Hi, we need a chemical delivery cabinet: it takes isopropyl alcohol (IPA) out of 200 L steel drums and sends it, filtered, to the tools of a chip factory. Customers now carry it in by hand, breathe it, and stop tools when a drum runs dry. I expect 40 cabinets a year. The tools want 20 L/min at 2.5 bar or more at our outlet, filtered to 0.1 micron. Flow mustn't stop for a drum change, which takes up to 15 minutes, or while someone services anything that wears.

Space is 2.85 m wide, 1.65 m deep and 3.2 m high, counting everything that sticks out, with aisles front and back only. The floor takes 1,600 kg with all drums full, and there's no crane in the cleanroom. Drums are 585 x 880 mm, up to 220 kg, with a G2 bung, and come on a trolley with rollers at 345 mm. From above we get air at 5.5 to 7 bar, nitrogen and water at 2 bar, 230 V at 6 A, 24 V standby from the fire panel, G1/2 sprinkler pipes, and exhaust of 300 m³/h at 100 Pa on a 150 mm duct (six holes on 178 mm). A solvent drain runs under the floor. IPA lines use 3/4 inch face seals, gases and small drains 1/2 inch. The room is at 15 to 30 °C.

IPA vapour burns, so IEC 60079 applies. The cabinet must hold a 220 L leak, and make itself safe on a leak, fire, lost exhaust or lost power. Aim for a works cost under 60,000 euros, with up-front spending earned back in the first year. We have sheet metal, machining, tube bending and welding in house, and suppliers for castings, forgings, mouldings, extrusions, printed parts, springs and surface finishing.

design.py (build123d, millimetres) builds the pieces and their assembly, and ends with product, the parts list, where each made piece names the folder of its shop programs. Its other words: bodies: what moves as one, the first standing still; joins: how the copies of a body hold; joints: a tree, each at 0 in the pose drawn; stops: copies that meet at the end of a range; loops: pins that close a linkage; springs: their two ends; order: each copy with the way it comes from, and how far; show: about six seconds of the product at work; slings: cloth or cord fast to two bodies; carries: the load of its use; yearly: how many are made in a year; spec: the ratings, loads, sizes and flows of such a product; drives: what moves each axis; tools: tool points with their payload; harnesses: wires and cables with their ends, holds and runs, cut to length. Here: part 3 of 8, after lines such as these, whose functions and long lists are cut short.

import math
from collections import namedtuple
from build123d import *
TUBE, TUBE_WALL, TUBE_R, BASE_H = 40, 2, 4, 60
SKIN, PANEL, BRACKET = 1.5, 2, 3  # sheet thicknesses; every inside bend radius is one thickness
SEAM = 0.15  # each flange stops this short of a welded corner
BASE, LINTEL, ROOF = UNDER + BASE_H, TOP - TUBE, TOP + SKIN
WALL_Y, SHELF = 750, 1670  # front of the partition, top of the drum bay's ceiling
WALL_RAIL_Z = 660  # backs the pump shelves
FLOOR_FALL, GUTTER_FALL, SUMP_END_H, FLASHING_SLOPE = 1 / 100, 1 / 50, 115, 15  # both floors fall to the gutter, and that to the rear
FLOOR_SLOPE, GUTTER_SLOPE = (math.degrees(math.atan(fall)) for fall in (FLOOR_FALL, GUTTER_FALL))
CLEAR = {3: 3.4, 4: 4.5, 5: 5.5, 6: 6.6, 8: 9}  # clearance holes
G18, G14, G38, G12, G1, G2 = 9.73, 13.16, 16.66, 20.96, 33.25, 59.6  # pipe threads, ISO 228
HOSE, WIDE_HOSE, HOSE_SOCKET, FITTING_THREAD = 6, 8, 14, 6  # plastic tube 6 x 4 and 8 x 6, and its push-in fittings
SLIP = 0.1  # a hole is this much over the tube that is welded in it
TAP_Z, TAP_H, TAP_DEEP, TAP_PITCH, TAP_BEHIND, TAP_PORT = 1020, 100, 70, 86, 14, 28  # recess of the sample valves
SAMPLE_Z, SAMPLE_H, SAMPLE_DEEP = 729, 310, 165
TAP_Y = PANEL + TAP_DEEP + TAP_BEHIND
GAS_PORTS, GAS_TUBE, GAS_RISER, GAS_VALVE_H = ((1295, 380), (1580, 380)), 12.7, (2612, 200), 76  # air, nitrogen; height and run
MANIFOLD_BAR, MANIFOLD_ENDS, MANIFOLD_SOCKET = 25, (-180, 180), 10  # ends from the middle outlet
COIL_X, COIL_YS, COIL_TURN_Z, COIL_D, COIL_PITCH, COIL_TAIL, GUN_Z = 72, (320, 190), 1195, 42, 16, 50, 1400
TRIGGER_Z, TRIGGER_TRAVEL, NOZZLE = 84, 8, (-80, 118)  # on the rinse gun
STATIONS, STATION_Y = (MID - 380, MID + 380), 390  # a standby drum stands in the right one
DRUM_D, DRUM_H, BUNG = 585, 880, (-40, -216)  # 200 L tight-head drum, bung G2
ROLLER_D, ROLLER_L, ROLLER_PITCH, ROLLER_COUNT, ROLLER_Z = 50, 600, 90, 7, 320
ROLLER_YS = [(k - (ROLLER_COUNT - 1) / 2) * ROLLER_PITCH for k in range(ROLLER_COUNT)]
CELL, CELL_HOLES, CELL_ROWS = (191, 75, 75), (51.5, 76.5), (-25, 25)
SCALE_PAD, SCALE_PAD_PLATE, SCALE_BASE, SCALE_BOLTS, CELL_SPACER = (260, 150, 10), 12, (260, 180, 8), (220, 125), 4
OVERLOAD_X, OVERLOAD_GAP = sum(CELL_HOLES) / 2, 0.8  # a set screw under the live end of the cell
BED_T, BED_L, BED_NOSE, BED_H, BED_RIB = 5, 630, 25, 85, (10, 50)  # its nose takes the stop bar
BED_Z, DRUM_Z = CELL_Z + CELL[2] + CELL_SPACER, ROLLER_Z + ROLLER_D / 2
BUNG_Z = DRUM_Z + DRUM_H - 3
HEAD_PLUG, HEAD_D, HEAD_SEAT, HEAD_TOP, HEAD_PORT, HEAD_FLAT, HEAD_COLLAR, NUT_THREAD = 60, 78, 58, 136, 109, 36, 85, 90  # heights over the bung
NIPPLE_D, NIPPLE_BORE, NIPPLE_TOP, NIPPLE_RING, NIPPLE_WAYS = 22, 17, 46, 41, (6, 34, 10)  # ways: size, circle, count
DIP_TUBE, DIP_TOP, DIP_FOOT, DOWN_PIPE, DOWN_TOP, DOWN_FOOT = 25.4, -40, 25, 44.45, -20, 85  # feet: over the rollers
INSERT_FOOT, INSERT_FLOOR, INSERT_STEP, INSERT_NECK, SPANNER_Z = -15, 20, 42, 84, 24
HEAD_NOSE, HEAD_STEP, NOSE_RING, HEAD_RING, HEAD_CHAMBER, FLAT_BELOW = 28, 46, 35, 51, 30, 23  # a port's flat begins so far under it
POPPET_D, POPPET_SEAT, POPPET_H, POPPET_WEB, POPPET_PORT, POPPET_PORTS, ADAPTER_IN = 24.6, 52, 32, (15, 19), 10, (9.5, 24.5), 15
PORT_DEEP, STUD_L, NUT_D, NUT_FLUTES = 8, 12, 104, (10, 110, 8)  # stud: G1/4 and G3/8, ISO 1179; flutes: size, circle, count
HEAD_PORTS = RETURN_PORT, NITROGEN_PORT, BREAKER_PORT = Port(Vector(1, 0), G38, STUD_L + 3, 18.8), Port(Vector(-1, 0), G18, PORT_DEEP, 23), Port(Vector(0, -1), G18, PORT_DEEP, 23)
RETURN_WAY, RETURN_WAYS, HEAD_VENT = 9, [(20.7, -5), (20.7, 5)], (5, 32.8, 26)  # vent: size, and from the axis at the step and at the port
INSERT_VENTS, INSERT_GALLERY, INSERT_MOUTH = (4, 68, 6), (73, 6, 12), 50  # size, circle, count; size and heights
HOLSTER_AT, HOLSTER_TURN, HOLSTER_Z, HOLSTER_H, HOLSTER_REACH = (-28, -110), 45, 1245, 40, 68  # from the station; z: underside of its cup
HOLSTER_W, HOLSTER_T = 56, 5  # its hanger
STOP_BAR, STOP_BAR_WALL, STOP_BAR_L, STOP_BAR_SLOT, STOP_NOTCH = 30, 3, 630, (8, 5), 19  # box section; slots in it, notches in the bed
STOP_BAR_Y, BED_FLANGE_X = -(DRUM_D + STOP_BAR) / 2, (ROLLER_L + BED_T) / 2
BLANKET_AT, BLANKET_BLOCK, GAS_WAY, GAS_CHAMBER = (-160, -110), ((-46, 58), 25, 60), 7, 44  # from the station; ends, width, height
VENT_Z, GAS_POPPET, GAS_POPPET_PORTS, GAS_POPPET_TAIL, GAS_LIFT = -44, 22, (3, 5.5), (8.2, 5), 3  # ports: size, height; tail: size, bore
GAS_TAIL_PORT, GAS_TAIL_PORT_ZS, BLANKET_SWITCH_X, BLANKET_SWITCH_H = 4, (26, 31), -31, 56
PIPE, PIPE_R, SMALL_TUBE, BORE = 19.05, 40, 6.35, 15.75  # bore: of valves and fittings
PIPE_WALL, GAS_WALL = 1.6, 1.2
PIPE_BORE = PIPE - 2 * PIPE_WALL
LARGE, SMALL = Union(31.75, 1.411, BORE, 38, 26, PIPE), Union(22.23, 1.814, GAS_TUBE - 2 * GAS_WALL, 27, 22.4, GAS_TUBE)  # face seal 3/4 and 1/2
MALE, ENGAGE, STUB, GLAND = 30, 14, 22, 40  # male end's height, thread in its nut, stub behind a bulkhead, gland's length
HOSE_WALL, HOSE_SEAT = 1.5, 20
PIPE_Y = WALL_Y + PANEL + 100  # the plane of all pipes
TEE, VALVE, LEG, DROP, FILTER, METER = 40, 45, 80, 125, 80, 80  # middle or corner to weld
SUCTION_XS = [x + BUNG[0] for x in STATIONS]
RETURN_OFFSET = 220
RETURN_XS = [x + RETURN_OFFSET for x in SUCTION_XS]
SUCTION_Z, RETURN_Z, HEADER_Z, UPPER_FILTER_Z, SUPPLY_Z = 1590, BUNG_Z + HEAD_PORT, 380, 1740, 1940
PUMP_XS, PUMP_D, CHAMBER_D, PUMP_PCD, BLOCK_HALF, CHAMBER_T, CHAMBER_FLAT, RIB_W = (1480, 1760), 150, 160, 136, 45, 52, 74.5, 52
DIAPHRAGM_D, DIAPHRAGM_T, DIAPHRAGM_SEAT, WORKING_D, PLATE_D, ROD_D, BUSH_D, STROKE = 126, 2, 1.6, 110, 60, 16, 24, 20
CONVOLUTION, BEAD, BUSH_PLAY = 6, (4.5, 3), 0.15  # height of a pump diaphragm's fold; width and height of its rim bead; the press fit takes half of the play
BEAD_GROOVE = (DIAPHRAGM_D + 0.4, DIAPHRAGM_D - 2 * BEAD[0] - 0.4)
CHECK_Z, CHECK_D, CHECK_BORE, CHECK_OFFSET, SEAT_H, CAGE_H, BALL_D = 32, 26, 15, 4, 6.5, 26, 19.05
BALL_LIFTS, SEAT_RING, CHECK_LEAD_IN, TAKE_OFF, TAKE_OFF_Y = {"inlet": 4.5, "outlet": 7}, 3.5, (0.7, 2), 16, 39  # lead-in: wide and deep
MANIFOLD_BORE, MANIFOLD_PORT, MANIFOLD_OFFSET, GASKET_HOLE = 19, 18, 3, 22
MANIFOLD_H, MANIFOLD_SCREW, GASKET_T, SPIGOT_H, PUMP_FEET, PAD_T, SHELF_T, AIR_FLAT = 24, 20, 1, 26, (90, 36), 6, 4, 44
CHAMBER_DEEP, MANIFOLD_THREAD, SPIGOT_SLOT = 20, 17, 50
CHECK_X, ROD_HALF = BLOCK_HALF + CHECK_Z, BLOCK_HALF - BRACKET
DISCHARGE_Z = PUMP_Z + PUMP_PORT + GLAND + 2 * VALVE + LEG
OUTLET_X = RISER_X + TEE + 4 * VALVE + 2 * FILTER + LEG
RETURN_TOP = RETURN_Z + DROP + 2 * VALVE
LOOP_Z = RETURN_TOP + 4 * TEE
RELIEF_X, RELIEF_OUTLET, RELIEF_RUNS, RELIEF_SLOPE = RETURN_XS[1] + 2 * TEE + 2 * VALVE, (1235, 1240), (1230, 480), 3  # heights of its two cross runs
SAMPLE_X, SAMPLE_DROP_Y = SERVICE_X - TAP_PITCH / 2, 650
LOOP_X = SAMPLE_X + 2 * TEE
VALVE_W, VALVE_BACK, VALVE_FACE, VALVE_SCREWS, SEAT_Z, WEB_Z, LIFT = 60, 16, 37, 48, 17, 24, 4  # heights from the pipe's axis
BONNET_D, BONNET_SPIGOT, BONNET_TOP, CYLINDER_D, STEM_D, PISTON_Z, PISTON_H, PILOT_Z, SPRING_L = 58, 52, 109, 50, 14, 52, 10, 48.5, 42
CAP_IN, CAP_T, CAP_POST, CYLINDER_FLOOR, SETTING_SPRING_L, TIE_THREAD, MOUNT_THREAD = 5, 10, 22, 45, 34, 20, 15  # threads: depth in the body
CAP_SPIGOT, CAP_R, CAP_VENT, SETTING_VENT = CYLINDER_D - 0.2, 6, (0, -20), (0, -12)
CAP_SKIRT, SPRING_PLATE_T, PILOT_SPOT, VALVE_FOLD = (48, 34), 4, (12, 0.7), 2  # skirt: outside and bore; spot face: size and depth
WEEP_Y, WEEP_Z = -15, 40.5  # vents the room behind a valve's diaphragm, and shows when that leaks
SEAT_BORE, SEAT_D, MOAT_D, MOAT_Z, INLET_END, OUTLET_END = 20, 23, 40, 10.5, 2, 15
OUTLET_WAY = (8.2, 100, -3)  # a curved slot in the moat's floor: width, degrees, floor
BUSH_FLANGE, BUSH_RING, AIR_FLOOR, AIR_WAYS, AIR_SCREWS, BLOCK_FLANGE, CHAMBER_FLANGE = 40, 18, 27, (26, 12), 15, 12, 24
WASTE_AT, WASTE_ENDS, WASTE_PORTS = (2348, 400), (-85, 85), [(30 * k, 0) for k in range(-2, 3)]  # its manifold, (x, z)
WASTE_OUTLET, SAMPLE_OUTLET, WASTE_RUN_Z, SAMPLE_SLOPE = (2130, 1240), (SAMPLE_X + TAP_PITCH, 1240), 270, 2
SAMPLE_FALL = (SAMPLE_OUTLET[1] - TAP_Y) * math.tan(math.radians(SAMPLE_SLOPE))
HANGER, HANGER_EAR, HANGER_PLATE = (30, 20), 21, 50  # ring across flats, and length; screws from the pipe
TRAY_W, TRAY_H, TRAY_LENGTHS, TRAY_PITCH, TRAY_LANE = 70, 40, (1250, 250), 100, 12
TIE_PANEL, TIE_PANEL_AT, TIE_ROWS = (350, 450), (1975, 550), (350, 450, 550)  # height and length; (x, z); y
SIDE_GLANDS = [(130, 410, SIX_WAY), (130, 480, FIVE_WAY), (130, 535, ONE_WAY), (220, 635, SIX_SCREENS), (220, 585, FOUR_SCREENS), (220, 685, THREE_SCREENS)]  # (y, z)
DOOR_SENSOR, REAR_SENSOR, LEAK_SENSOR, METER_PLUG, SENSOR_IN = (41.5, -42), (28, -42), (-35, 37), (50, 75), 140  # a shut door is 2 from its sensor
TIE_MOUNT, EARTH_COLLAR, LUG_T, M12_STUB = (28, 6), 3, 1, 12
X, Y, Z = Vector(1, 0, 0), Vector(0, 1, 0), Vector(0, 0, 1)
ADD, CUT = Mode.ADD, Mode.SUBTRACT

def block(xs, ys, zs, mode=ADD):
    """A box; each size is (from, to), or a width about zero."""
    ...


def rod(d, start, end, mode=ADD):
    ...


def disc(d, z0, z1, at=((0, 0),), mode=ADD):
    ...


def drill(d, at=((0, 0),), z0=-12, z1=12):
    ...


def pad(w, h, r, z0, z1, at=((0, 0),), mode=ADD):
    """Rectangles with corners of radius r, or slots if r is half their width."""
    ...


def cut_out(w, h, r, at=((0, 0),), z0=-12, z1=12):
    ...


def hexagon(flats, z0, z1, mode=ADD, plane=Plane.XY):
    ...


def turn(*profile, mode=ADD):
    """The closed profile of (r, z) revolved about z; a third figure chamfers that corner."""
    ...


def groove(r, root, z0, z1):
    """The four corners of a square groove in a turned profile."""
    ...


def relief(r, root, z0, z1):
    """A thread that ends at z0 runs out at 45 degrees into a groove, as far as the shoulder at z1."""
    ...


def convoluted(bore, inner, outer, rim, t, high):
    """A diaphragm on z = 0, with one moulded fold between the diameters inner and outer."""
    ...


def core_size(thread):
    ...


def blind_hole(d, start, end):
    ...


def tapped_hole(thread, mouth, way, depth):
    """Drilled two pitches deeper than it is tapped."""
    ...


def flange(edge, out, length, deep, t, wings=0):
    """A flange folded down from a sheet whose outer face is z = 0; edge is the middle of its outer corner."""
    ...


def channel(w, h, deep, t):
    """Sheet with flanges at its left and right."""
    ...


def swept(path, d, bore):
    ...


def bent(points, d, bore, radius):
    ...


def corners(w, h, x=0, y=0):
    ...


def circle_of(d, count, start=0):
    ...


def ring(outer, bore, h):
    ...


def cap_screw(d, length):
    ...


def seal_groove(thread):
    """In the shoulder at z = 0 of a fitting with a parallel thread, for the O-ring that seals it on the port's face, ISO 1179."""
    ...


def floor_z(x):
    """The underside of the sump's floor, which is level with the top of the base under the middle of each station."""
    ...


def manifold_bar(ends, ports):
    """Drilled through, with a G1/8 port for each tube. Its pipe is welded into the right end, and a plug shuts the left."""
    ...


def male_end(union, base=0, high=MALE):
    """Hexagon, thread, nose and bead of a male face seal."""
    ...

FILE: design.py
def make_coiled_hose():
    """Hangs in a U from the ceiling to the rinse gun."""
    radius, down, up = (COIL_YS[0] - COIL_YS[1]) / 2, SHELF - SKIN - 25 - COIL_TAIL - COIL_TURN_Z, GUN_Z - COIL_TAIL - COIL_TURN_Z
    length = down + math.pi * radius + up
    turns = round(length / COIL_PITCH)
    tail = range(COIL_TAIL - 12, COIL_TAIL + 1, 3)
    points = [(0, radius, down + z) for z in tail[::-1]]
    for k in range(6 * turns + 1):
        s, phase = k * length / turns / 6, k * math.pi / 3
        bend = min(max(s - down, 0) / radius, math.pi)
        out = Vector(0, math.cos(bend), -math.sin(bend))
        centre = out * radius + Z * (max(down - s, 0) + max(s - length + up, 0))
        points.append(centre + (out * math.cos(phase) + X * math.sin(phase)) * COIL_D / 2)
    points += [(0, -radius, up + z) for z in tail]
    with BuildPart() as part:
        with BuildLine() as path:
            Spline(*points)
        swept(Wire([path.edge().trim(k / turns, (k + 1) / turns) for k in range(turns)]), WIDE_HOSE, WIDE_HOSE - 2)
    return part.part


def make_hose_bulkhead():
    with BuildPart() as part:
        disc(20, 0, 14)
        hexagon(26, -8, 0)
        disc(18, -25, -8)
        drill(WIDE_HOSE - 2, z0=-25)
        drill(WIDE_HOSE, z0=0, z1=HOSE_SOCKET)
    return part.part


def make_rinse_gun():
    tip, z = NOZZLE
    with BuildPart() as part:
        disc(16, 0, 20)
        pad(22, 30, 8, 20, 105)
        block(30, (-55, 24), (105, 130))
        rod(12, (0, tip, z), (0, -55, z))
        drill(WIDE_HOSE - 2, z1=z + 3)
        rod(4, (0, tip, z), (0, 0, z), CUT)
        rod(10.06, (0, -15, TRIGGER_Z), (0, 15, TRIGGER_Z), CUT)
    return part.part


def make_rinse_gun_trigger():
    """A spool along z, whose cross hole meets the gun's bore when it is pressed home."""
    face = 15 + TRIGGER_TRAVEL
    with BuildPart() as part:
        disc(10, TRIGGER_TRAVEL - 15, face)
        pad(16, 26, 6, face, face + 5)
        rod(WIDE_HOSE - 2, (0, -5, TRIGGER_TRAVEL), (0, 5, TRIGGER_TRAVEL), CUT)
    return part.part


def make_gun_hook():
    """A forked shelf on the side panel."""
    with BuildPart() as part:
        block((3 * PANEL - COIL_X, 28), 60, (-PANEL, 0))
        flange((PANEL - COIL_X, 0), -X, 60, 40, PANEL)
        cut_out(60, 31, 6, [(18, 0)])
    return part.part


# ======================================================================== Drum stations


def cell_holes(end):
    return [(end * x, y) for x in CELL_HOLES for y in CELL_ROWS]


def scale_pad_blank():
    """The window clears the heads under the scale's base."""
    w, d, t = SCALE_PAD
    with BuildPart() as part:
        pad(w, d, 8, t - SCALE_PAD_PLATE, t)
        cut_out(190, 80, 10)
        drill(8, corners(*SCALE_BOLTS))
    return part.part


def make_scale_pad():
    """Welded to the sump. Its underside has the floor's fall, so the scale stands level."""
    with BuildPart() as part:
        add(scale_pad_blank())
        split(bisect_by=Plane.XY.rotated((0, FLOOR_SLOPE, 0)))
    return part.part


def make_scale_base():
    with BuildPart() as part:
        pad(*SCALE_BASE[:2], 8, 0, SCALE_BASE[2])
        drill(CLEAR[8], corners(*SCALE_BOLTS) + cell_holes(-1))
        drill(8, [(OVERLOAD_X, 0)])
    return part.part


def make_cell_spacer():
    with BuildPart() as part:
        pad(55, CELL[1], 4, 0, CELL_SPACER, [(sum(CELL_HOLES) / 2, 0)])
        drill(CLEAR[8], cell_holes(1))
    return part.part


def make_load_cell():
    with BuildPart() as part:
        block(CELL[0], CELL[1], (0, CELL[2]))
        drill(8, cell_holes(-1) + cell_holes(1), 0, CELL[2])
        with BuildSketch(Plane.XZ):
            with Locations((0, CELL[2] / 2)):
                SlotOverall(65, 45)
        extrude(amount=CELL[1], both=True, mode=CUT)
    return part.part


def make_roller_bed():
    """Lies face down, so its -y end, which stops the drum, is at the rear. The flanges guide the drum."""
    w = ROLLER_L + 2 * BED_T
    with BuildPart() as part:
        block(w - 4 * BED_T, (-BED_L / 2, BED_L / 2 + BED_NOSE), (-BED_T, 0))
        for s in (-1, 1):
            flange((s * w / 2, BED_NOSE / 2), X * s, BED_L + BED_NOSE, BED_H, BED_T)
        flange((0, -BED_L / 2 - 2 * BED_T), -Y, 300, BED_H + 30, BED_T)
        drill(CLEAR[8], cell_holes(1))
        cut_out(170, 190, 20, corners(330, 340))
        block(w, (-STOP_BAR_Y - STOP_BAR / 2 - 0.2, -STOP_BAR_Y + STOP_BAR / 2 + 0.2), (STOP_NOTCH - BED_H, -BED_H), CUT)
        for y in ROLLER_YS:
            rod(CLEAR[8], (-w, y, BED_Z - ROLLER_Z), (w, y, BED_Z - ROLLER_Z), CUT)
    return part.part


def make_bed_rib():
    """Stands between two rollers, and leads the drum's weight from the flanges of the bed to the load cell. Its corners clear the bends."""
    t, h = BED_RIB
    with BuildPart() as part:
        block(ROLLER_L - 2 * SEAM, (0, h), t)
        chamfer(part.edges().filter_by(Axis.Z).group_by(Axis.Y)[0], 2 * BED_T)
    return part.part


def make_roller_shaft():
    with BuildPart() as part:
        disc(12, -ROLLER_L / 2, ROLLER_L / 2)
        for s in (-1, 1):
            disc(18, s * (ROLLER_L / 2 - 4.9), s * ROLLER_L / 2)
            drill(8, z0=s * (ROLLER_L / 2 - 16), z1=s * ROLLER_L / 2)
    return part.part


def make_roller():
    half = ROLLER_L / 2 - 5
    with BuildPart() as part:
        disc(ROLLER_D, -half, half)
        drill(ROLLER_D - 3, z0=20 - half, z1=half - 20)
        drill(12.06, z0=-half, z1=half)
    return part.part


def make_drum():
    r, wall, lid = DRUM_D / 2 - 6, 1.2, DRUM_H - 18
    hoops = [(r + dr, k * DRUM_H / 3 + dz) for k in (1, 2) for dr, dz in ((0, -16), (6, -4), (6, 4), (0, 16))]
    with BuildPart() as part:
        turn((0, 12), (r - 2, 12), (r - 2, 0), (r + 4, 0), (r + 4, 12), (r, 14), *hoops, (r, DRUM_H - 14), (r + 4, DRUM_H - 12),
             (r + 4, DRUM_H), (r - 2, DRUM_H), (r - 2, lid), (0, lid))
        turn((0, 12 + wall), (r - wall, 12 + wall), *[(a - wall, z) for a, z in hoops], (r - wall, lid - wall), (0, lid - wall), mode=CUT)
        disc(72, lid, BUNG_Z - DRUM_Z, [BUNG])
        disc(36, lid, BUNG_Z - DRUM_Z, [(-BUNG[0], -BUNG[1])])
        drill(G2, [BUNG], lid - 5, DRUM_H)
    return part.part


def make_bung_gasket():
    """The insert's flange squeezes it by a fifth."""
    return ring(70, 60, 2.5)


def make_drum_insert():
    """Screws into the G2 bung with a hook spanner. Nitrogen passes from the ring of room over its step, by the holes and the gallery,
    to the gap round the nipple; every way is a full ring where it meets the head, so that goes home at any angle."""
    r, nut_r, neck, socket, nose, bore, mouth = (d / 2 for d in (G2, NUT_THREAD, INSERT_NECK, HEAD_D, HEAD_PLUG, DOWN_PIPE + SLIP, INSERT_MOUTH))
    (vent, circle, count), (gallery, low, high) = INSERT_VENTS, INSERT_GALLERY
    with BuildPart() as part:
        turn((mouth, INSERT_FOOT), (r, INSERT_FOOT, 1.8), *relief(r, r - 1.8, -3, 2), (neck, 2, 1), (neck, 37), (nut_r, 40), (nut_r, HEAD_SEAT, 2),
             (socket + 1, HEAD_SEAT), (socket, HEAD_SEAT - 3), (socket, INSERT_STEP), (nose + 1, INSERT_STEP), (nose, INSERT_STEP - 3), (nose, INSERT_FLOOR),
             (bore, INSERT_FLOOR, 0.5), (bore, high + 2), (mouth, high + 2), (mouth, high), (gallery / 2, high), (gallery / 2, low), (mouth, low))
        drill(vent, circle_of(circle, count), high, INSERT_STEP)
        for s in (-1, 1):
            blind_hole(6, (0, s * neck, SPANNER_Z), (0, s * (neck - 4), SPANNER_Z))
    return part.part


def make_insert_nipple():
    """Seals in the head and lifts its poppet. Dip tube and down-pipe are butt-welded to it; the return falls through its ring of holes."""
    n, bore, shank, dip = (d / 2 for d in (NIPPLE_D, NIPPLE_BORE, DOWN_PIPE, DIP_TUBE))
    way, circle, count = NIPPLE_WAYS
    with BuildPart() as part:
        turn((dip - PIPE_WALL, DIP_TOP), (dip, DIP_TOP), (dip, DOWN_TOP), (shank, DOWN_TOP), (shank, INSERT_FLOOR), (shank + 2, INSERT_FLOOR), (shank + 2, INSERT_FLOOR + 2),
             (n, INSERT_FLOOR + 2), *groove(n, n - 1.5, NIPPLE_RING - 1.3, NIPPLE_RING + 1.3), (n, NIPPLE_TOP, 0.8), (bore, NIPPLE_TOP),
             (bore, DOWN_TOP), (dip - PIPE_WALL, DOWN_TOP - 10))
        drill(way, circle_of(circle, count), DOWN_TOP, INSERT_FLOOR + 2)
    return part.part


def make_dip_tube():
    return ring(DIP_TUBE, DIP_TUBE - 2 * PIPE_WALL, BUNG_Z + DIP_TOP - DRUM_Z - DIP_FOOT)


def make_down_pipe():
    """Surrounds the dip tube, and lets the return out under the liquid at 0.6 m/s at most."""
    return ring(DOWN_PIPE, DOWN_PIPE - 2 * GAS_WALL, BUNG_Z + DOWN_TOP - DRUM_Z - DOWN_FOOT)


def make_drum_stop_bar():
    """Drops into the notches of the bed, and keeps the drum from rolling against the door; it bears 3 kN. Its slots straddle the flanges."""
    wide, deep = STOP_BAR_SLOT
    with BuildPart() as part:
        with BuildSketch(Plane.YZ):
            RectangleRounded(STOP_BAR, STOP_BAR, 2 * STOP_BAR_WALL)
            RectangleRounded(STOP_BAR - 2 * STOP_BAR_WALL, STOP_BAR - 2 * STOP_BAR_WALL, STOP_BAR_WALL, mode=CUT)
        extrude(amount=STOP_BAR_L / 2, both=True)
        for x in (-BED_FLANGE_X, BED_FLANGE_X):
            block((x - wide / 2, x + wide / 2), 2 * STOP_BAR, (-STOP_BAR, deep - STOP_BAR / 2), CUT)
    return part.part


def head_vent(port):
    """The slanted way from the head's step to a gas port: its mouth and its end."""
    _, at_step, at_port = HEAD_VENT
    return port.way * at_step + Z * HEAD_STEP, port.way * at_port + Z * HEAD_PORT


def make_dispense_head():
    """Liquid rises through the middle. The return enters at +x and leaves by the nose; nitrogen enters at -x and leaves by the step
    between the two O-rings, where the vacuum breaker's way ends too."""
    p, r, n, top, chamber = HEAD_PLUG / 2 - 0.05, HEAD_D / 2 - 0.05, NIPPLE_D / 2 + 0.1, G1 / 2, HEAD_CHAMBER / 2
    with BuildPart() as part:
        turn((n, HEAD_NOSE + 2), (n + 0.7, HEAD_NOSE), (p - 1, HEAD_NOSE), (p, HEAD_NOSE + 2), *groove(p, p - 2.3, NOSE_RING - 2, NOSE_RING + 2), (p, HEAD_STEP),
             (r, HEAD_STEP, 0.8), *groove(r, r - 2.3, HEAD_RING - 2, HEAD_RING + 2), (r, HEAD_SEAT), (HEAD_COLLAR / 2, HEAD_SEAT), (HEAD_COLLAR / 2, HEAD_SEAT + 4),
             (r, HEAD_SEAT + 4), (r, HEAD_TOP, 1), (top, HEAD_TOP), *relief(top, top + 0.3, HEAD_TOP - ADAPTER_IN - 1, HEAD_TOP - ADAPTER_IN - 6),
             (chamber, HEAD_TOP - ADAPTER_IN - 6), (chamber, POPPET_SEAT), (n, POPPET_SEAT))
        for x, y in RETURN_WAYS:
            blind_hole(RETURN_WAY, (x, y, HEAD_NOSE), (x, y, HEAD_PORT))
        for way, thread, deep, floor in HEAD_PORTS:
            mouth = way * HEAD_FLAT + Z * HEAD_PORT
            with Locations(Plane(mouth, x_dir=Z, z_dir=way)):
                block((-FLAT_BELOW, HEAD_TOP), HEAD_D, (0, r), CUT)
            rod(thread, mouth, mouth - way * deep, CUT)
            rod(core_size(thread), mouth, way * floor + Z * HEAD_PORT, CUT)
        for mouth, end in map(head_vent, (NITROGEN_PORT, BREAKER_PORT)):
            blind_hole(HEAD_VENT[0], mouth + (mouth - end).normalized(), end)
    return part.part

def make_vacuum_breaker():
    """Lets filtered air into the drum if its blanket fails. Poppet and membrane are left out"""
    with BuildPart() as part:
        turn((0, -FITTING_THREAD), (G18 / 2, -FITTING_THREAD), (G18 / 2, 8), (14, 8, 2), (14, 34, 2), (0, 34))
        hexagon(14, 0, 8)
    return part.part


def make_holster_cup():
    """Takes the head while its drum is changed; the head's O-ring shuts in drips and nitrogen."""
    r, socket = INSERT_NECK / 2, HEAD_D / 2
    with BuildPart() as part:
        turn((0, 0), (r, 0), (r, HOLSTER_H, 0.5), (socket + 1, HOLSTER_H), (socket, HOLSTER_H - 3), (socket, BRACKET), (0, BRACKET))
    return part.part


HOLSTER_L = SHELF - SKIN - HOLSTER_Z + HOLSTER_T


def make_holster_hanger():
    """One flange is welded under the ceiling; the other carries the cup, and clears the drum."""
    with BuildPart() as part:
        channel(HOLSTER_L, HOLSTER_W, HOLSTER_REACH + HOLSTER_W / 2, HOLSTER_T)
    return part.part


def make_head_poppet():
    """Liquid leaves by the lower cross holes, passes the cone and returns by the upper ones. It shuts before the nipple's O-ring leaves the head."""
    bore, skirt, r, (low, high) = NIPPLE_BORE / 2, NIPPLE_D / 2 - 0.1, POPPET_D / 2, POPPET_WEB
    with BuildPart() as part:
        turn((bore, 0), (skirt, 0), (skirt, low), (r, low + 1), (r, POPPET_H), (bore, POPPET_H), (bore, high), (0, high), (0, low), (bore, low))
        for way in (X, Y):
            for z in POPPET_PORTS:
                rod(POPPET_PORT, way * -POPPET_D + Z * z, way * POPPET_D + Z * z, CUT)
    return part.part


def make_coupling_nut():
    r, (flute, circle, count) = NUT_THREAD / 2, NUT_FLUTES
    with BuildPart() as part:
        turn((r, -20), *relief(r, r + 0.3, -5, 0), (HEAD_D / 2 + 0.3, 0, 0.5), (HEAD_D / 2 + 0.3, 6), (NUT_D / 2, 6, 2), (NUT_D / 2, -20, 1))
        drill(flute, circle_of(circle, count), -20, 6)
    return part.part


GAS_MOUTHS = {"check": (Vector(0, 0, -BLANKET_BLOCK[2]), -Z), "relief": (Vector(BLANKET_BLOCK[0][1], 0, VENT_Z), X)}  # of each chamber, and its way out


def make_blanket_block():
    """Hangs under the ceiling. Nitrogen falls through a check valve to the drum; too much pressure leaves sideways, through a relief valve.
    The port beside the inlet leads the drum's pressure to the blanket switch."""
    ends, w, h = BLANKET_BLOCK
    with BuildPart() as part:
        block(ends, w, (-h, 0))
        tapped_hole(G14, (0, 0, 0), -Z, PORT_DEEP)
        drill(GAS_WAY, z0=-h)
        tapped_hole(G14, X * BLANKET_SWITCH_X, -Z, STUD_L + 3)
        blind_hole(5, X * BLANKET_SWITCH_X, (BLANKET_SWITCH_X, 0, VENT_Z))
        blind_hole(GAS_WAY, GAS_MOUTHS["relief"][0], (BLANKET_SWITCH_X, 0, VENT_Z))
        for mouth, out in GAS_MOUTHS.values():
            rod(core_size(G14), mouth, mouth - out * GAS_CHAMBER, CUT)
            rod(G14, mouth, mouth - out * PORT_DEEP, CUT)
    return part.part


def make_blanket_switch():
    with BuildPart() as part:
        disc(G14, -STUD_L, 0)
        hexagon(19, 0, 14)
        disc(38, 14, BLANKET_SWITCH_H - M12_STUB)
        disc(12, 0, BLANKET_SWITCH_H)
    return part.part


def make_gas_poppet():
    """Its cone shuts on the edge of the way, at z = 0; gas passes round the nose, in by the cross holes and out through the tail,
    which guides the spring and ends the lift. The holes across the tail keep the drum open to the relief valve at any lift."""
    seat, skirt, (d, z) = GAS_WAY / 2, core_size(G14) / 2 - 0.1, GAS_POPPET_PORTS
    (tail, bore), top = (v / 2 for v in GAS_POPPET_TAIL), GAS_CHAMBER - FITTING_THREAD - GAS_LIFT
    with BuildPart() as part:
        turn((0, -1), (seat - 1, -1), (seat + 1, 1), (seat + 1, 8), (skirt, 9), (skirt, GAS_POPPET), (tail, GAS_POPPET), (tail, top),
             (bore, top), (bore, 3), (0, 3))
        for way, tail_z in zip((X, Y), GAS_TAIL_PORT_ZS):
            rod(d, way * -6 + Z * z, way * 6 + Z * z, CUT)
            rod(GAS_TAIL_PORT, way * -6 + Z * tail_z, way * 6 + Z * tail_z, CUT)
    return part.part


def connector(union, thread, length, bore, collar):
    with BuildPart() as part:
        male_end(union)
        disc(collar, 0, 3)
        disc(thread, -length, 0)
        seal_groove(thread)
        drill(bore, z0=-length, z1=MALE)
    return part.part


def make_return_connector():
    """Its spring check keeps the return hose full while the head is off; the poppet is left out"""
    return connector(LARGE, G38, STUD_L, 12, 26)


def hose_end(union):
    """Face seal nut and crimped sleeve; z = 0 is the male's tip."""
    with BuildPart() as part:
        hexagon(union.flats, -ENGAGE, 10)
        disc(union.hose + 5, 10, 45)
        drill(union.thread, z0=-ENGAGE, z1=0)
        drill(union.bore, z0=0, z1=HOSE_SEAT)
        drill(union.hose, z0=HOSE_SEAT, z1=45)
    return part.part


HOSE_RUN = WALL_Y - MALE - STATION_Y - BUNG[1] - HOSE_SEAT


def make_suction_hose():
    rise = SUCTION_Z - BUNG_Z - HEAD_TOP - MALE
    with BuildPart() as part:
        bent([(0, 0, HOSE_SEAT), (0, 0, rise), (0, HOSE_RUN, rise)], LARGE.hose, LARGE.hose - 2 * HOSE_WALL, 150)
    return part.part


def make_return_hose():
    out = RETURN_OFFSET - HEAD_FLAT - MALE
    with BuildPart() as part:
        bent([(HOSE_SEAT, 0, 0), (out, 0, 0), (out, HOSE_RUN, 0)], LARGE.hose, LARGE.hose - 2 * HOSE_WALL, 105)
    return part.part


# ======================================================================== Pipes and fittings


def straight(length):
    return ring(PIPE, PIPE_BORE, length)


def elbow(along_x, along_y):
    """A pipe with one square bend at the origin."""
    with BuildPart() as part:
        bent([(along_x, 0, 0), (0, 0, 0), (0, along_y, 0)], PIPE, PIPE_BORE, PIPE_R)
    return part.part


SUCTION_FALL = SUCTION_Z - DROP - 2 * VALVE - HEADER_Z


def make_wall_bend():
    return elbow(PIPE_Y - WALL_Y - STUB, DROP)


def make_long_suction_pipe():
    return elbow(SUCTION_XS[1] - SUCTION_XS[0] - TEE, SUCTION_FALL)


def make_short_suction_pipe():
    return straight(SUCTION_FALL - TEE)


def make_suction_header():
    return straight(PUMP_XS[0] - SUCTION_XS[1] - 2 * TEE)


def make_pump_bend():
    return elbow(PUMP_XS[1] - PUMP_XS[0] - TEE, LEG)


def make_pipe_nipple():
    return straight(LEG - TEE)


def make_filter_bend():
    return elbow(LEG, UPPER_FILTER_Z - DISCHARGE_Z - TEE)


def make_supply_pipe():
    return elbow(OUTLET_X - LOOP_X - 3 * TEE, SUPPLY_Z - UPPER_FILTER_Z - TEE)


def make_outlet_bend():
    return elbow(LEG, ROOF - STUB - SUPPLY_Z)


def make_loop_pipe():
    return elbow(LOOP_X - RELIEF_X - TEE, SUPPLY_Z - LOOP_Z - TEE)


def outlet_z(at, union):
    """Where the hexagon of an upright bulkhead meets the underside of the sump."""
    return floor_z(at[0]) - FLOOR_FALL * union.flats / math.sqrt(3)


def relief_way():
    (x, y), (high, low) = RELIEF_OUTLET, RELIEF_RUNS
    fall = (y - PIPE_Y) * math.tan(math.radians(RELIEF_SLOPE))
    return [(RELIEF_X - x, PIPE_Y, LOOP_Z - LEG - 2 * VALVE), (RELIEF_X - x, PIPE_Y, high), (0, PIPE_Y, high), (0, PIPE_Y, low), (0, y, low - fall),
            (0, y, outlet_z(RELIEF_OUTLET, LARGE) + STUB)]


RELIEF_PIPE_BEND = (relief_way(), PIPE, PIPE_BORE, PIPE_R)


def make_relief_pipe():
    """Falls through the sump's floor to the building's solvent drain, with no valve in its way."""
    with BuildPart() as part:
        bent(*RELIEF_PIPE_BEND)
    return part.part


def make_return_riser():
    return straight(LOOP_Z - TEE - RETURN_TOP)


def make_return_pipe():
    return elbow(RETURN_XS[1] - RETURN_XS[0] - TEE, LOOP_Z - RETURN_TOP)


SAMPLE_LINE_BEND = ([(0, PIPE_Y - TEE - SAMPLE_DROP_Y, SUPPLY_Z - TAP_Z), (0, 0, SUPPLY_Z - TAP_Z), (0, 0, 0), (0, TAP_Y + TAP_PORT - 10 - SAMPLE_DROP_Y, 0)],
                    SMALL_TUBE, SMALL_TUBE - 2, 20)


def make_sample_line():
    with BuildPart() as part:
        bent(*SAMPLE_LINE_BEND)
    return part.part


def make_sample_link():
    return ring(SMALL_TUBE, SMALL_TUBE - 2, TAP_PITCH - 2 * (TAP_PORT - 10))


def make_sample_spout():
    return ring(SMALL_TUBE, SMALL_TUBE - 2, 170)


def make_waste_manifold():
    """Gathers what the five bleed valves let out of the filters and the discharge header."""
    return manifold_bar(WASTE_ENDS, WASTE_PORTS)


WASTE_Y = WALL_Y + PANEL + MANIFOLD_BAR / 2
WASTE_PIPE_BEND = ([(WASTE_AT[0] - WASTE_ENDS[1] + MANIFOLD_SOCKET - WASTE_OUTLET[0], WASTE_Y, WASTE_AT[1]), (0, WASTE_Y, WASTE_AT[1]), (0, WASTE_Y, WASTE_RUN_Z),
                    (0, WASTE_OUTLET[1], WASTE_RUN_Z), (0, WASTE_OUTLET[1], outlet_z(WASTE_OUTLET, SMALL) + STUB)], GAS_TUBE, SMALL.bore, PIPE_R)


def make_waste_pipe():
    with BuildPart() as part:
        bent(*WASTE_PIPE_BEND)
    return part.part


SAMPLE_DRAIN_BEND = ([(0, TAP_Y, SAMPLE_Z - SAMPLE_H / 2 - SKIN), (0, TAP_Y, WASTE_RUN_Z + SAMPLE_FALL), (0, SAMPLE_OUTLET[1], WASTE_RUN_Z),
                      (0, SAMPLE_OUTLET[1], outlet_z(SAMPLE_OUTLET, SMALL) + STUB)], GAS_TUBE, SMALL.bore, PIPE_R)


def make_sample_drain():
    """From under the spout to an outlet of its own, so that no bleed can back up into the sample box."""
    with BuildPart() as part:
        bent(*SAMPLE_DRAIN_BEND)
    return part.part


def tee(branch, bore, length=TEE):
    """Butt-weld tee along x, its branch along z."""
    with BuildPart() as part:
        block(26, 26, 26)
        rod(PIPE, (-TEE, 0, 0), (TEE, 0, 0))
        disc(branch, 0, length)
        rod(BORE, (-TEE, 0, 0), (TEE, 0, 0), CUT)
        drill(bore, z0=0, z1=length)
    return part.part


def union_gland(union):
    """Weld gland and nut of a face seal; z = 0 is the male's tip."""
    with BuildPart() as part:
        hexagon(union.flats, -ENGAGE, union.nut - ENGAGE)
        disc(union.hose, 0, GLAND)
        drill(union.thread, z0=-ENGAGE, z1=0)
        drill(union.bore, z0=0, z1=GLAND)
    return part.part


def hanger_half(side):
    """Half a hexagonal ring with two ears, round a pipe along x."""
    flats, length = HANGER
    hexagon(flats, -length / 2, length / 2, plane=Plane.YZ)
    block(length, 2 * HANGER_EAR + 12, (0, side * 5))
    block(length, 4 * HANGER_EAR, (side * 0.5, -side * flats), CUT)
    rod(PIPE, (-length, 0, 0), (length, 0, 0), CUT)


HANGER_SCREWS = [(0, -HANGER_EAR), (0, HANGER_EAR)]


def make_pipe_hanger():
    wall = WALL_Y + PANEL - PIPE_Y
    with BuildPart() as part:
        hanger_half(-1)
        disc(12, wall, -HANGER[0] / 2)
        disc(HANGER_PLATE, wall, wall + BRACKET)
        drill(5, HANGER_SCREWS)
    return part.part


def make_pipe_hanger_cap():
    """With its two captive screws."""
    with BuildPart() as part:
        hanger_half(1)
        with Locations(*[(x, y, 5) for x, y in HANGER_SCREWS]):
            add(cap_screw(5, 12))
    return part.part


def make_hand_valve():
    with BuildPart() as part:
        block(24, 42, 42)
        for s in (-1, 1):
            block((s * 12, s * 21), 48, 48)
        rod(PIPE, (-VALVE, 0, 0), (VALVE, 0, 0))
        disc(36, 0, 34)
        rod(BORE, (-VALVE, 0, 0), (VALVE, 0, 0), CUT)
        drill(26.06, z0=-13, z1=34)
    return part.part


def tube_tray(length):
    """Bundles are tied to the two rows of bridges between its slots."""
    rows = range(-(length // 2) + 25, length // 2, TRAY_PITCH)
    with BuildPart() as part:
        channel(TRAY_W, length, TRAY_H, PANEL)
        cut_out(6, 12, 2, [(2 * k * TRAY_LANE, y) for k in (-1, 0, 1) for y in rows])
    return part.part


def make_tube_tray():
    return tube_tray(TRAY_LENGTHS[0])


def make_short_tube_tray():
    return tube_tray(TRAY_LENGTHS[1])


def make_tie_panel():
    """Stands out from the partition, notched for the wall rail. It has a lane of bridges level with each gland in the side of the electrical box."""
    (h, length), middle = TIE_PANEL, TIE_PANEL_AT[1]
    with BuildPart() as part:
        channel(h, length, TRAY_H, PANEL)
        cut_out(TUBE + 1, 2 * TUBE + 1, 0, [(WALL_RAIL_Z - middle, length / 2)])
        cut_out(6, 12, 2, [(z - middle + s * TRAY_LANE, y - WALL_Y + length / 2) for _, z, _ in SIDE_GLANDS for s in (-1, 1) for y in TIE_ROWS])
    return part.part


def make_pressure_transmitter():
    with BuildPart() as part:
        disc(G14, -12, 0)
        hexagon(27, 0, 10)
        disc(26, 10, 58)
        disc(12, 58, 70)
        seal_groove(G14)
    return part.part


def make_flow_meter():
    with BuildPart() as part:
        rod(PIPE, (-METER, 0, 0), (METER, 0, 0))
        rod(44, (-45, 0, 0), (45, 0, 0))
        disc(24, 0, 45)
        disc(76, 45, 105)
        rod(12, (0, 0, METER_PLUG[1]), (-METER_PLUG[0], 0, METER_PLUG[1]))
        rod(BORE, (-METER, 0, 0), (METER, 0, 0), CUT)
    return part.part


# ======================================================================== Diaphragm valves: flow along +x, stem along z


def make_valve_bracket():
    with BuildPart() as part:
        channel(110, VALVE_W, PIPE_Y - VALVE_BACK - WALL_Y - PANEL, BRACKET)
        drill(CLEAR[5], corners(VALVE_SCREWS, VALVE_SCREWS))
    return part.part


VALVE_HOLES = corners(VALVE_SCREWS, VALVE_SCREWS)[::3]


def outlet_slot():
    w, degrees, _ = OUTLET_WAY
    with BuildSketch() as slot:
        with BuildLine():
            arc = CenterArc((0, 0), (SEAT_D + MOAT_D) / 4, -degrees / 2, degrees)
        SlotArc(arc, w)
    return slot.sketch


def make_valve_body():
    """The port at -x leads to the seat, the other to the moat round it."""
    t, slot, floor = BONNET_SPIGOT / 2, outlet_slot(), OUTLET_WAY[2]
    with BuildPart() as part:
        block(VALVE_W, VALVE_W, (-VALVE_BACK, VALVE_FACE))
        rod(PIPE, (-VALVE, 0, 0), (VALVE, 0, 0))
        turn((0, VALVE_FACE), (t, VALVE_FACE), (t, WEB_Z), (MOAT_D / 2, WEB_Z), (MOAT_D / 2, MOAT_Z), (SEAT_D / 2, MOAT_Z), (SEAT_D / 2, SEAT_Z), (0, SEAT_Z), mode=CUT)
        blind_hole(SEAT_BORE, (0, 0, SEAT_Z), (0, 0, floor))
        blind_hole(BORE, (-VALVE, 0, 0), (INLET_END, 0, 0))
        blind_hole(BORE, (VALVE, 0, 0), (OUTLET_END, 0, 0))
        extrude(Pos(0, 0, floor) * slot, MOAT_Z - floor, dir=Z, mode=CUT)
        for x, y in VALVE_HOLES:
            tapped_hole(6, (x, y, VALVE_FACE), -Z, TIE_THREAD)
            tapped_hole(5, (x, y, -VALVE_BACK), Z, MOUNT_THREAD)
    return part.part


def make_valve_diaphragm():
    with BuildPart() as part:
        convoluted(6, STEM_D, MOAT_D, CYLINDER_D, 1.2, VALVE_FOLD)
    return part.part


def make_valve_plug():
    with BuildPart() as part:
        turn((0, SEAT_Z), (SEAT_D / 2, SEAT_Z), (SEAT_D / 2, WEB_Z - 2), (STEM_D / 2, WEB_Z), (3, WEB_Z), (3, WEB_Z + 9, 0.7), (0, WEB_Z + 9))
    return part.part


WEEP_HOLES = [(4, (0, -BONNET_D / 2, WEEP_Z), Y, BONNET_D / 2 + WEEP_Y + 2), (2.5, (0, WEEP_Y, WEB_Z + 7), Z, WEEP_Z - WEB_Z - 7)]  # size, mouth, way, depth


def make_valve_bonnet():
    """Guides the stem and is the air cylinder. It turns freely on its spigot until its pilot port is aimed; the cap's screws then
    clamp its shoulder on the body, which sets the squeeze of the diaphragm's rim."""
    t, r, bore, stem = BONNET_SPIGOT / 2 - 0.05, BONNET_D / 2, CYLINDER_D / 2, STEM_D / 2
    with BuildPart() as part:
        turn((MOAT_D / 2, WEB_Z + 1, 0.5), (t, WEB_Z + 1, 1), (t, VALVE_FACE), (r, VALVE_FACE), (r, BONNET_TOP), (bore + 0.8, BONNET_TOP), (bore, BONNET_TOP - 2.5),
             (bore, CYLINDER_FLOOR), (stem, CYLINDER_FLOOR, 0.8), (stem, WEB_Z + 7), (MOAT_D / 2, WEB_Z + 7))
        rod(5, (0, 20, PILOT_Z), (0, r, PILOT_Z), CUT)
        rod(PILOT_SPOT[0], (0, r - PILOT_SPOT[1], PILOT_Z), (0, r + 1, PILOT_Z), CUT)  # for the fitting's seal
        for d, mouth, way, depth in WEEP_HOLES:
            blind_hole(d, mouth, Vector(mouth) + way * depth)
    return part.part


STEM_RING_Z = WEB_Z + 14.5


def make_valve_piston():
    s, p, top = STEM_D / 2 - 0.04, CYLINDER_D / 2 - 0.05, PISTON_Z + PISTON_H
    with BuildPart() as part:
        turn((0, WEB_Z + 1), (s, WEB_Z + 1, 0.5), *groove(s, 5.4, STEM_RING_Z - 1.3, STEM_RING_Z + 1.3), (s, PISTON_Z), (p, PISTON_Z, 0.5),
             *groove(p, 22.5, PISTON_Z + 3, top - 3), (p, top, 0.5), (0, top))
        tapped_hole(6, (0, 0, WEB_Z + 1), Z, 10)
    return part.part


def cap_flange():
    """Its two screws run 18 into the body: they bite 6 before the spring bears, and let it down fully before they come out."""
    pad(VALVE_W, VALVE_W, CAP_R, BONNET_TOP, BONNET_TOP + CAP_T)
    disc(CAP_SPIGOT, BONNET_TOP - CAP_IN, BONNET_TOP)
    drill(CLEAR[6], VALVE_HOLES, BONNET_TOP, BONNET_TOP + CAP_T)


def make_valve_cap():
    """Seats the spring; its post ends the piston's lift."""
    with BuildPart() as part:
        cap_flange()
        disc(CAP_POST, PISTON_Z + PISTON_H + LIFT, BONNET_TOP)
        chamfer(part.edges().group_by(Axis.Z)[0], 1)
        drill(4, [CAP_VENT], BONNET_TOP - CAP_IN, BONNET_TOP + CAP_T)
    return part.part


def make_setting_cap():
    """Its skirt guides the spring plate, and ends the piston's lift whatever the setting."""
    (outer, inner), low, under = CAP_SKIRT, PISTON_Z + PISTON_H + LIFT, BONNET_TOP - CAP_IN
    with BuildPart() as part:
        cap_flange()
        disc(outer, low, under)
        chamfer(part.edges().group_by(Axis.Z)[0], 1)
        drill(inner, z0=low, z1=under)
        drill(8, z0=under, z1=BONNET_TOP + CAP_T)
        drill(4, [SETTING_VENT], under, BONNET_TOP + CAP_T)
    return part.part


def make_spring_plate():
    r = CAP_SKIRT[1] / 2 - 0.25
    with BuildPart() as part:
        turn((0, -5), (11, -5, 1), (11, 0), (r, 0, 0.5), (r, SPRING_PLATE_T), (0, SPRING_PLATE_T))
    return part.part


# ======================================================================== Pumps (rod along z, y up), damper and filters

PUMP_BOLTS = circle_of(PUMP_PCD, 6)
CHECK_PORTS = ((-1, CHECK_Z + CHECK_OFFSET), (1, CHECK_Z))  # side, height of the passage


def bead_groove(face, way):
    turn(*groove(*(d / 2 for d in BEAD_GROOVE), face, face + way * BEAD[1]), mode=CUT)


def rim_bead(way):
    turn(*groove(DIAPHRAGM_D / 2, DIAPHRAGM_D / 2 - BEAD[0], 0, way * BEAD[1]))


def make_pump_block():
    """An air chamber in each end; the air valve sits on the flat at +x."""
    waist, (x, z) = BLOCK_HALF - BLOCK_FLANGE, AIR_WAYS
    half = [(BUSH_D / 2, AIR_FLOOR - 1), (BUSH_D / 2 + 0.5, AIR_FLOOR), (36, AIR_FLOOR), (WORKING_D / 2, BLOCK_HALF), (PUMP_D / 2, BLOCK_HALF), (PUMP_D / 2, waist), (50, waist)]
    with BuildPart() as part:
        turn(*half, *[(r, -h) for r, h in half[::-1]])
        drill(6, PUMP_BOLTS, -BLOCK_HALF, BLOCK_HALF)
        block((AIR_FLAT, 60), 60, 2 * waist - 2, CUT)
        for s in (-1, 1):
            bead_groove(s * BLOCK_HALF, -s)
            blind_hole(6, (AIR_FLAT, 0, s * z), (x, 0, s * z))
            blind_hole(8, (x, 0, s * BLOCK_HALF), (x, 0, s * (z - 4)))
            tapped_hole(5, (AIR_FLAT, s * AIR_SCREWS, 0), -X, 12)
    return part.part


def make_pump_bush():
    """Guides and seals the rod; its flange, backed by the block, stops the stroke."""
    r, bore, end = BUSH_D / 2 + 0.04, (ROD_D + BUSH_PLAY) / 2, ROD_HALF - STROKE / 2
    with BuildPart() as part:
        turn((bore, 2), (r, 2, 1), (r, AIR_FLOOR), (BUSH_FLANGE / 2, AIR_FLOOR), (BUSH_FLANGE / 2, end), (bore, end), *groove(bore, ROD_D / 2 + 1.6, BUSH_RING + 1.3, BUSH_RING - 1.3))
    return part.part


def make_pump_rod():
    r = ROD_D / 2 - 0.04
    with BuildPart() as part:
        turn((0, -ROD_HALF), (r, -ROD_HALF, 1), (r, ROD_HALF, 1), (0, ROD_HALF))
        for s in (-1, 1):
            tapped_hole(8, (0, 0, s * ROD_HALF), Z * -s, 18)
    return part.part


def make_inner_diaphragm_plate():
    return ring(PLATE_D, 8.2, BRACKET)


def make_pump_diaphragm():
    """Its fold is 28.7 long, and spans 26.9 at either end of the stroke. The bead lies in a groove of the block."""
    with BuildPart() as part:
        convoluted(8.2, PLATE_D, WORKING_D, DIAPHRAGM_D, DIAPHRAGM_T, CONVOLUTION)
        rim_bead(-1)
    return part.part


def make_outer_diaphragm_plate():
    with BuildPart() as part:
        turn((0, -19), (4, -19, 0.8), (4, 0), (PLATE_D / 2, 0, 0.8), (PLATE_D / 2, 2), (12, 5), (0, 5))
        for x, y in circle_of(16, 2):  # for the pin spanner
            blind_hole(4, (x, y, 5), (x, y, 2.5))
    return part.part


def make_pump_chamber():
    """Liquid chamber with a ball check below and above, which take from its lowest and its highest part, so it drains and vents.
    The way on from each ball is offset, so a lifted ball can't shut it."""
    rim = BEAD_GROOVE[0] / 2
    with BuildPart() as part:
        disc(CHAMBER_D, 0, CHAMBER_T)
        turn((0, 0), (rim, 0), (rim, DIAPHRAGM_SEAT), (WORKING_D / 2, DIAPHRAGM_SEAT), (TAKE_OFF_Y + TAKE_OFF / 2 + 0.5, 15), (20, CHAMBER_DEEP), (0, CHAMBER_DEEP), mode=CUT)
        drill(CLEAR[6], PUMP_BOLTS, 0, CHAMBER_T)
        for s, z in CHECK_PORTS:
            block((s * RIB_W / 2, s * CHAMBER_D), CHAMBER_D, (CHAMBER_FLANGE, CHAMBER_T), CUT)
            block(CHAMBER_D, (s * CHAMBER_FLAT, s * CHAMBER_D), (0, CHAMBER_T), CUT)
            rod(CHECK_D, (0, s * CHAMBER_FLAT, CHECK_Z), (0, s * (CHAMBER_FLAT - CAGE_H), CHECK_Z), CUT)
            with Locations(Plane((0, s * CHAMBER_FLAT, CHECK_Z), z_dir=Y * -s)):  # leads the seat's O-ring in
                Cone(CHECK_D / 2 + CHECK_LEAD_IN[0], CHECK_D / 2, CHECK_LEAD_IN[1], align=(Align.CENTER, Align.CENTER, Align.MIN), mode=CUT)
            blind_hole(TAKE_OFF, (0, s * TAKE_OFF_Y, 0), (0, s * TAKE_OFF_Y, z + 4))
            blind_hole(CHECK_BORE, (0, s * CHAMBER_FLAT, z), (0, s * (TAKE_OFF_Y - 1), z))
            for x in (-MANIFOLD_SCREW, MANIFOLD_SCREW):
                tapped_hole(5, (x, s * CHAMBER_FLAT, CHECK_Z), Y * -s, MANIFOLD_THREAD)
    return part.part


def make_check_seat():
    """Four fingers guide the ball; the liquid passes between them. It is as long as its bore, so the manifold's gasket clamps it; an O-ring seals it."""
    r, cage = CHECK_D / 2, BALL_D / 2 + 0.125
    with BuildPart() as part:
        turn((CHECK_BORE / 2, 0), (r + 0.04, 0, 0.5), *groove(r + 0.04, r - 1.6, SEAT_RING - 1.3, SEAT_RING + 1.3), (r + 0.04, SEAT_H - 0.5), (r - 0.1, SEAT_H),
             (r - 0.1, CAGE_H), (cage, CAGE_H), (cage, SEAT_H), (CHECK_BORE / 2, SEAT_H))
        drill(10, circle_of(CHECK_D, 4), SEAT_H, CAGE_H)
    return part.part


def make_check_ball():
    with BuildPart() as part:
        Sphere(BALL_D / 2)
    return part.part


def make_manifold_gasket():
    with BuildPart() as part:
        pad(38, RIB_W, 4, -0.1, GASKET_T + 0.1)
        drill(GASKET_HOLE)
        drill(CLEAR[5], [(0, -MANIFOLD_SCREW), (0, MANIFOLD_SCREW)])
    return part.part


def make_pump_manifold():
    half, port = BLOCK_HALF + CHAMBER_T, CHECK_X - MANIFOLD_OFFSET
    with BuildPart() as part:
        block(2 * half, RIB_W, (0, MANIFOLD_H))
        blind_hole(MANIFOLD_BORE, (half, 0, MANIFOLD_H / 2), (-port - 10, 0, MANIFOLD_H / 2))
        drill(MANIFOLD_PORT, [(-port, 0), (port, 0)], 0, MANIFOLD_H / 2)
        drill(BORE, z0=MANIFOLD_H / 2, z1=MANIFOLD_H)
        drill(CLEAR[5], corners(2 * CHECK_X, 2 * MANIFOLD_SCREW), 0, MANIFOLD_H)
        for x, y in corners(*PUMP_FEET):
            tapped_hole(6, (x, y, MANIFOLD_H), -Z, 12)
    return part.part


def make_manifold_plug():
    with BuildPart() as part:
        disc(MANIFOLD_BORE - 0.05, -8, 0)
    return part.part


def make_pump_spigot():
    with BuildPart() as part:
        male_end(LARGE, high=SPIGOT_H)
        drill(BORE, z0=0, z1=SPIGOT_H)
    return part.part


AIR_VALVE_H, AIR_VALVE_PORTS, AIR_VALVE_MOUTH = 30, 19, 46
DUMP_VALVE, DUMP_PORT = (18, 56, 26), (44, 23)  # its body; its mouths from the middle, and their height


def make_pump_air_valve():
    """Pilot, supply and exhaust, from the left. At rest it fills one chamber and vents the other; pilot air changes them over."""
    way = AIR_WAYS[1]
    with BuildPart() as part:
        pad(60, 44, 4, 0, AIR_VALVE_H)
        drill(CLEAR[5], [(0, -AIR_SCREWS), (0, AIR_SCREWS)], 0, AIR_VALVE_H)
        disc(HOSE + 6, AIR_VALVE_H, AIR_VALVE_MOUTH, [(-AIR_VALVE_PORTS, 0)])
        drill(HOSE, [(-AIR_VALVE_PORTS, 0)], AIR_VALVE_MOUTH - HOSE_SOCKET, AIR_VALVE_MOUTH)
        for x, thread in ((0, G18), (AIR_VALVE_PORTS, G14)):
            drill(thread, [(x, 0)], AIR_VALVE_H - PORT_DEEP, AIR_VALVE_H)
        for port, chamber in ((0, -way), (AIR_VALVE_PORTS, way)):
            drill(6, [(chamber, 0)], 0, 8)
            cut_out(abs(port - chamber) + 7, 7, 3.5, [((port + chamber) / 2, 0)], 8, 14)
            drill(6, [(port, 0)], 14, AIR_VALVE_MOUTH)
    return part.part


def make_pump_dump_valve():
    """Passes drive air from +y to its swivel nipple while there is pilot air at -y. Without, it shuts the supply and vents the pump
    through the sintered disc on top. Its spool is left out"""
    (w, length, h), (mouth, z) = DUMP_VALVE, DUMP_PORT
    with BuildPart() as part:
        disc(G18, -FITTING_THREAD, 0)
        hexagon(14, 0, z - h / 2)
        pad(w, length, 2, z - h / 2, z + h / 2)
        disc(14, z + h / 2, z + h / 2 + 4)
        for s, tube in ((1, WIDE_HOSE), (-1, HOSE)):
            rod(tube + 6, (0, 0, z), (0, s * mouth, z))
            rod(tube, (0, s * (mouth - HOSE_SOCKET), z), (0, s * mouth, z), CUT)
        rod(WIDE_HOSE - 2, (0, 0, z), (0, mouth, z), CUT)
        drill(GAS_WAY, z1=z + 4)
    return part.part


def make_pump_shelf():
    """Lies face down; its flange stands up against the partition. With its two unions undone, the pump slides out of the slot."""
    back = PIPE_Y - WALL_Y - PANEL
    with BuildPart() as part:
        block(190, (-40, back - 2 * SHELF_T), (-SHELF_T, 0))
        flange((0, back), Y, 190, 90, SHELF_T)
        cut_out(SPIGOT_SLOT, 3 * SPIGOT_SLOT, SPIGOT_SLOT / 2, [(0, -SPIGOT_SLOT)])
        drill(CLEAR[6], corners(*PUMP_FEET))
    return part.part


def make_pump_pad():
    with BuildPart() as part:
        pad(130, 72, 5, 0, PAD_T)
        cut_out(SPIGOT_SLOT, 3 * SPIGOT_SLOT, SPIGOT_SLOT / 2, [(0, SPIGOT_SLOT)])
        drill(CLEAR[6], corners(*PUMP_FEET))
    return part.part
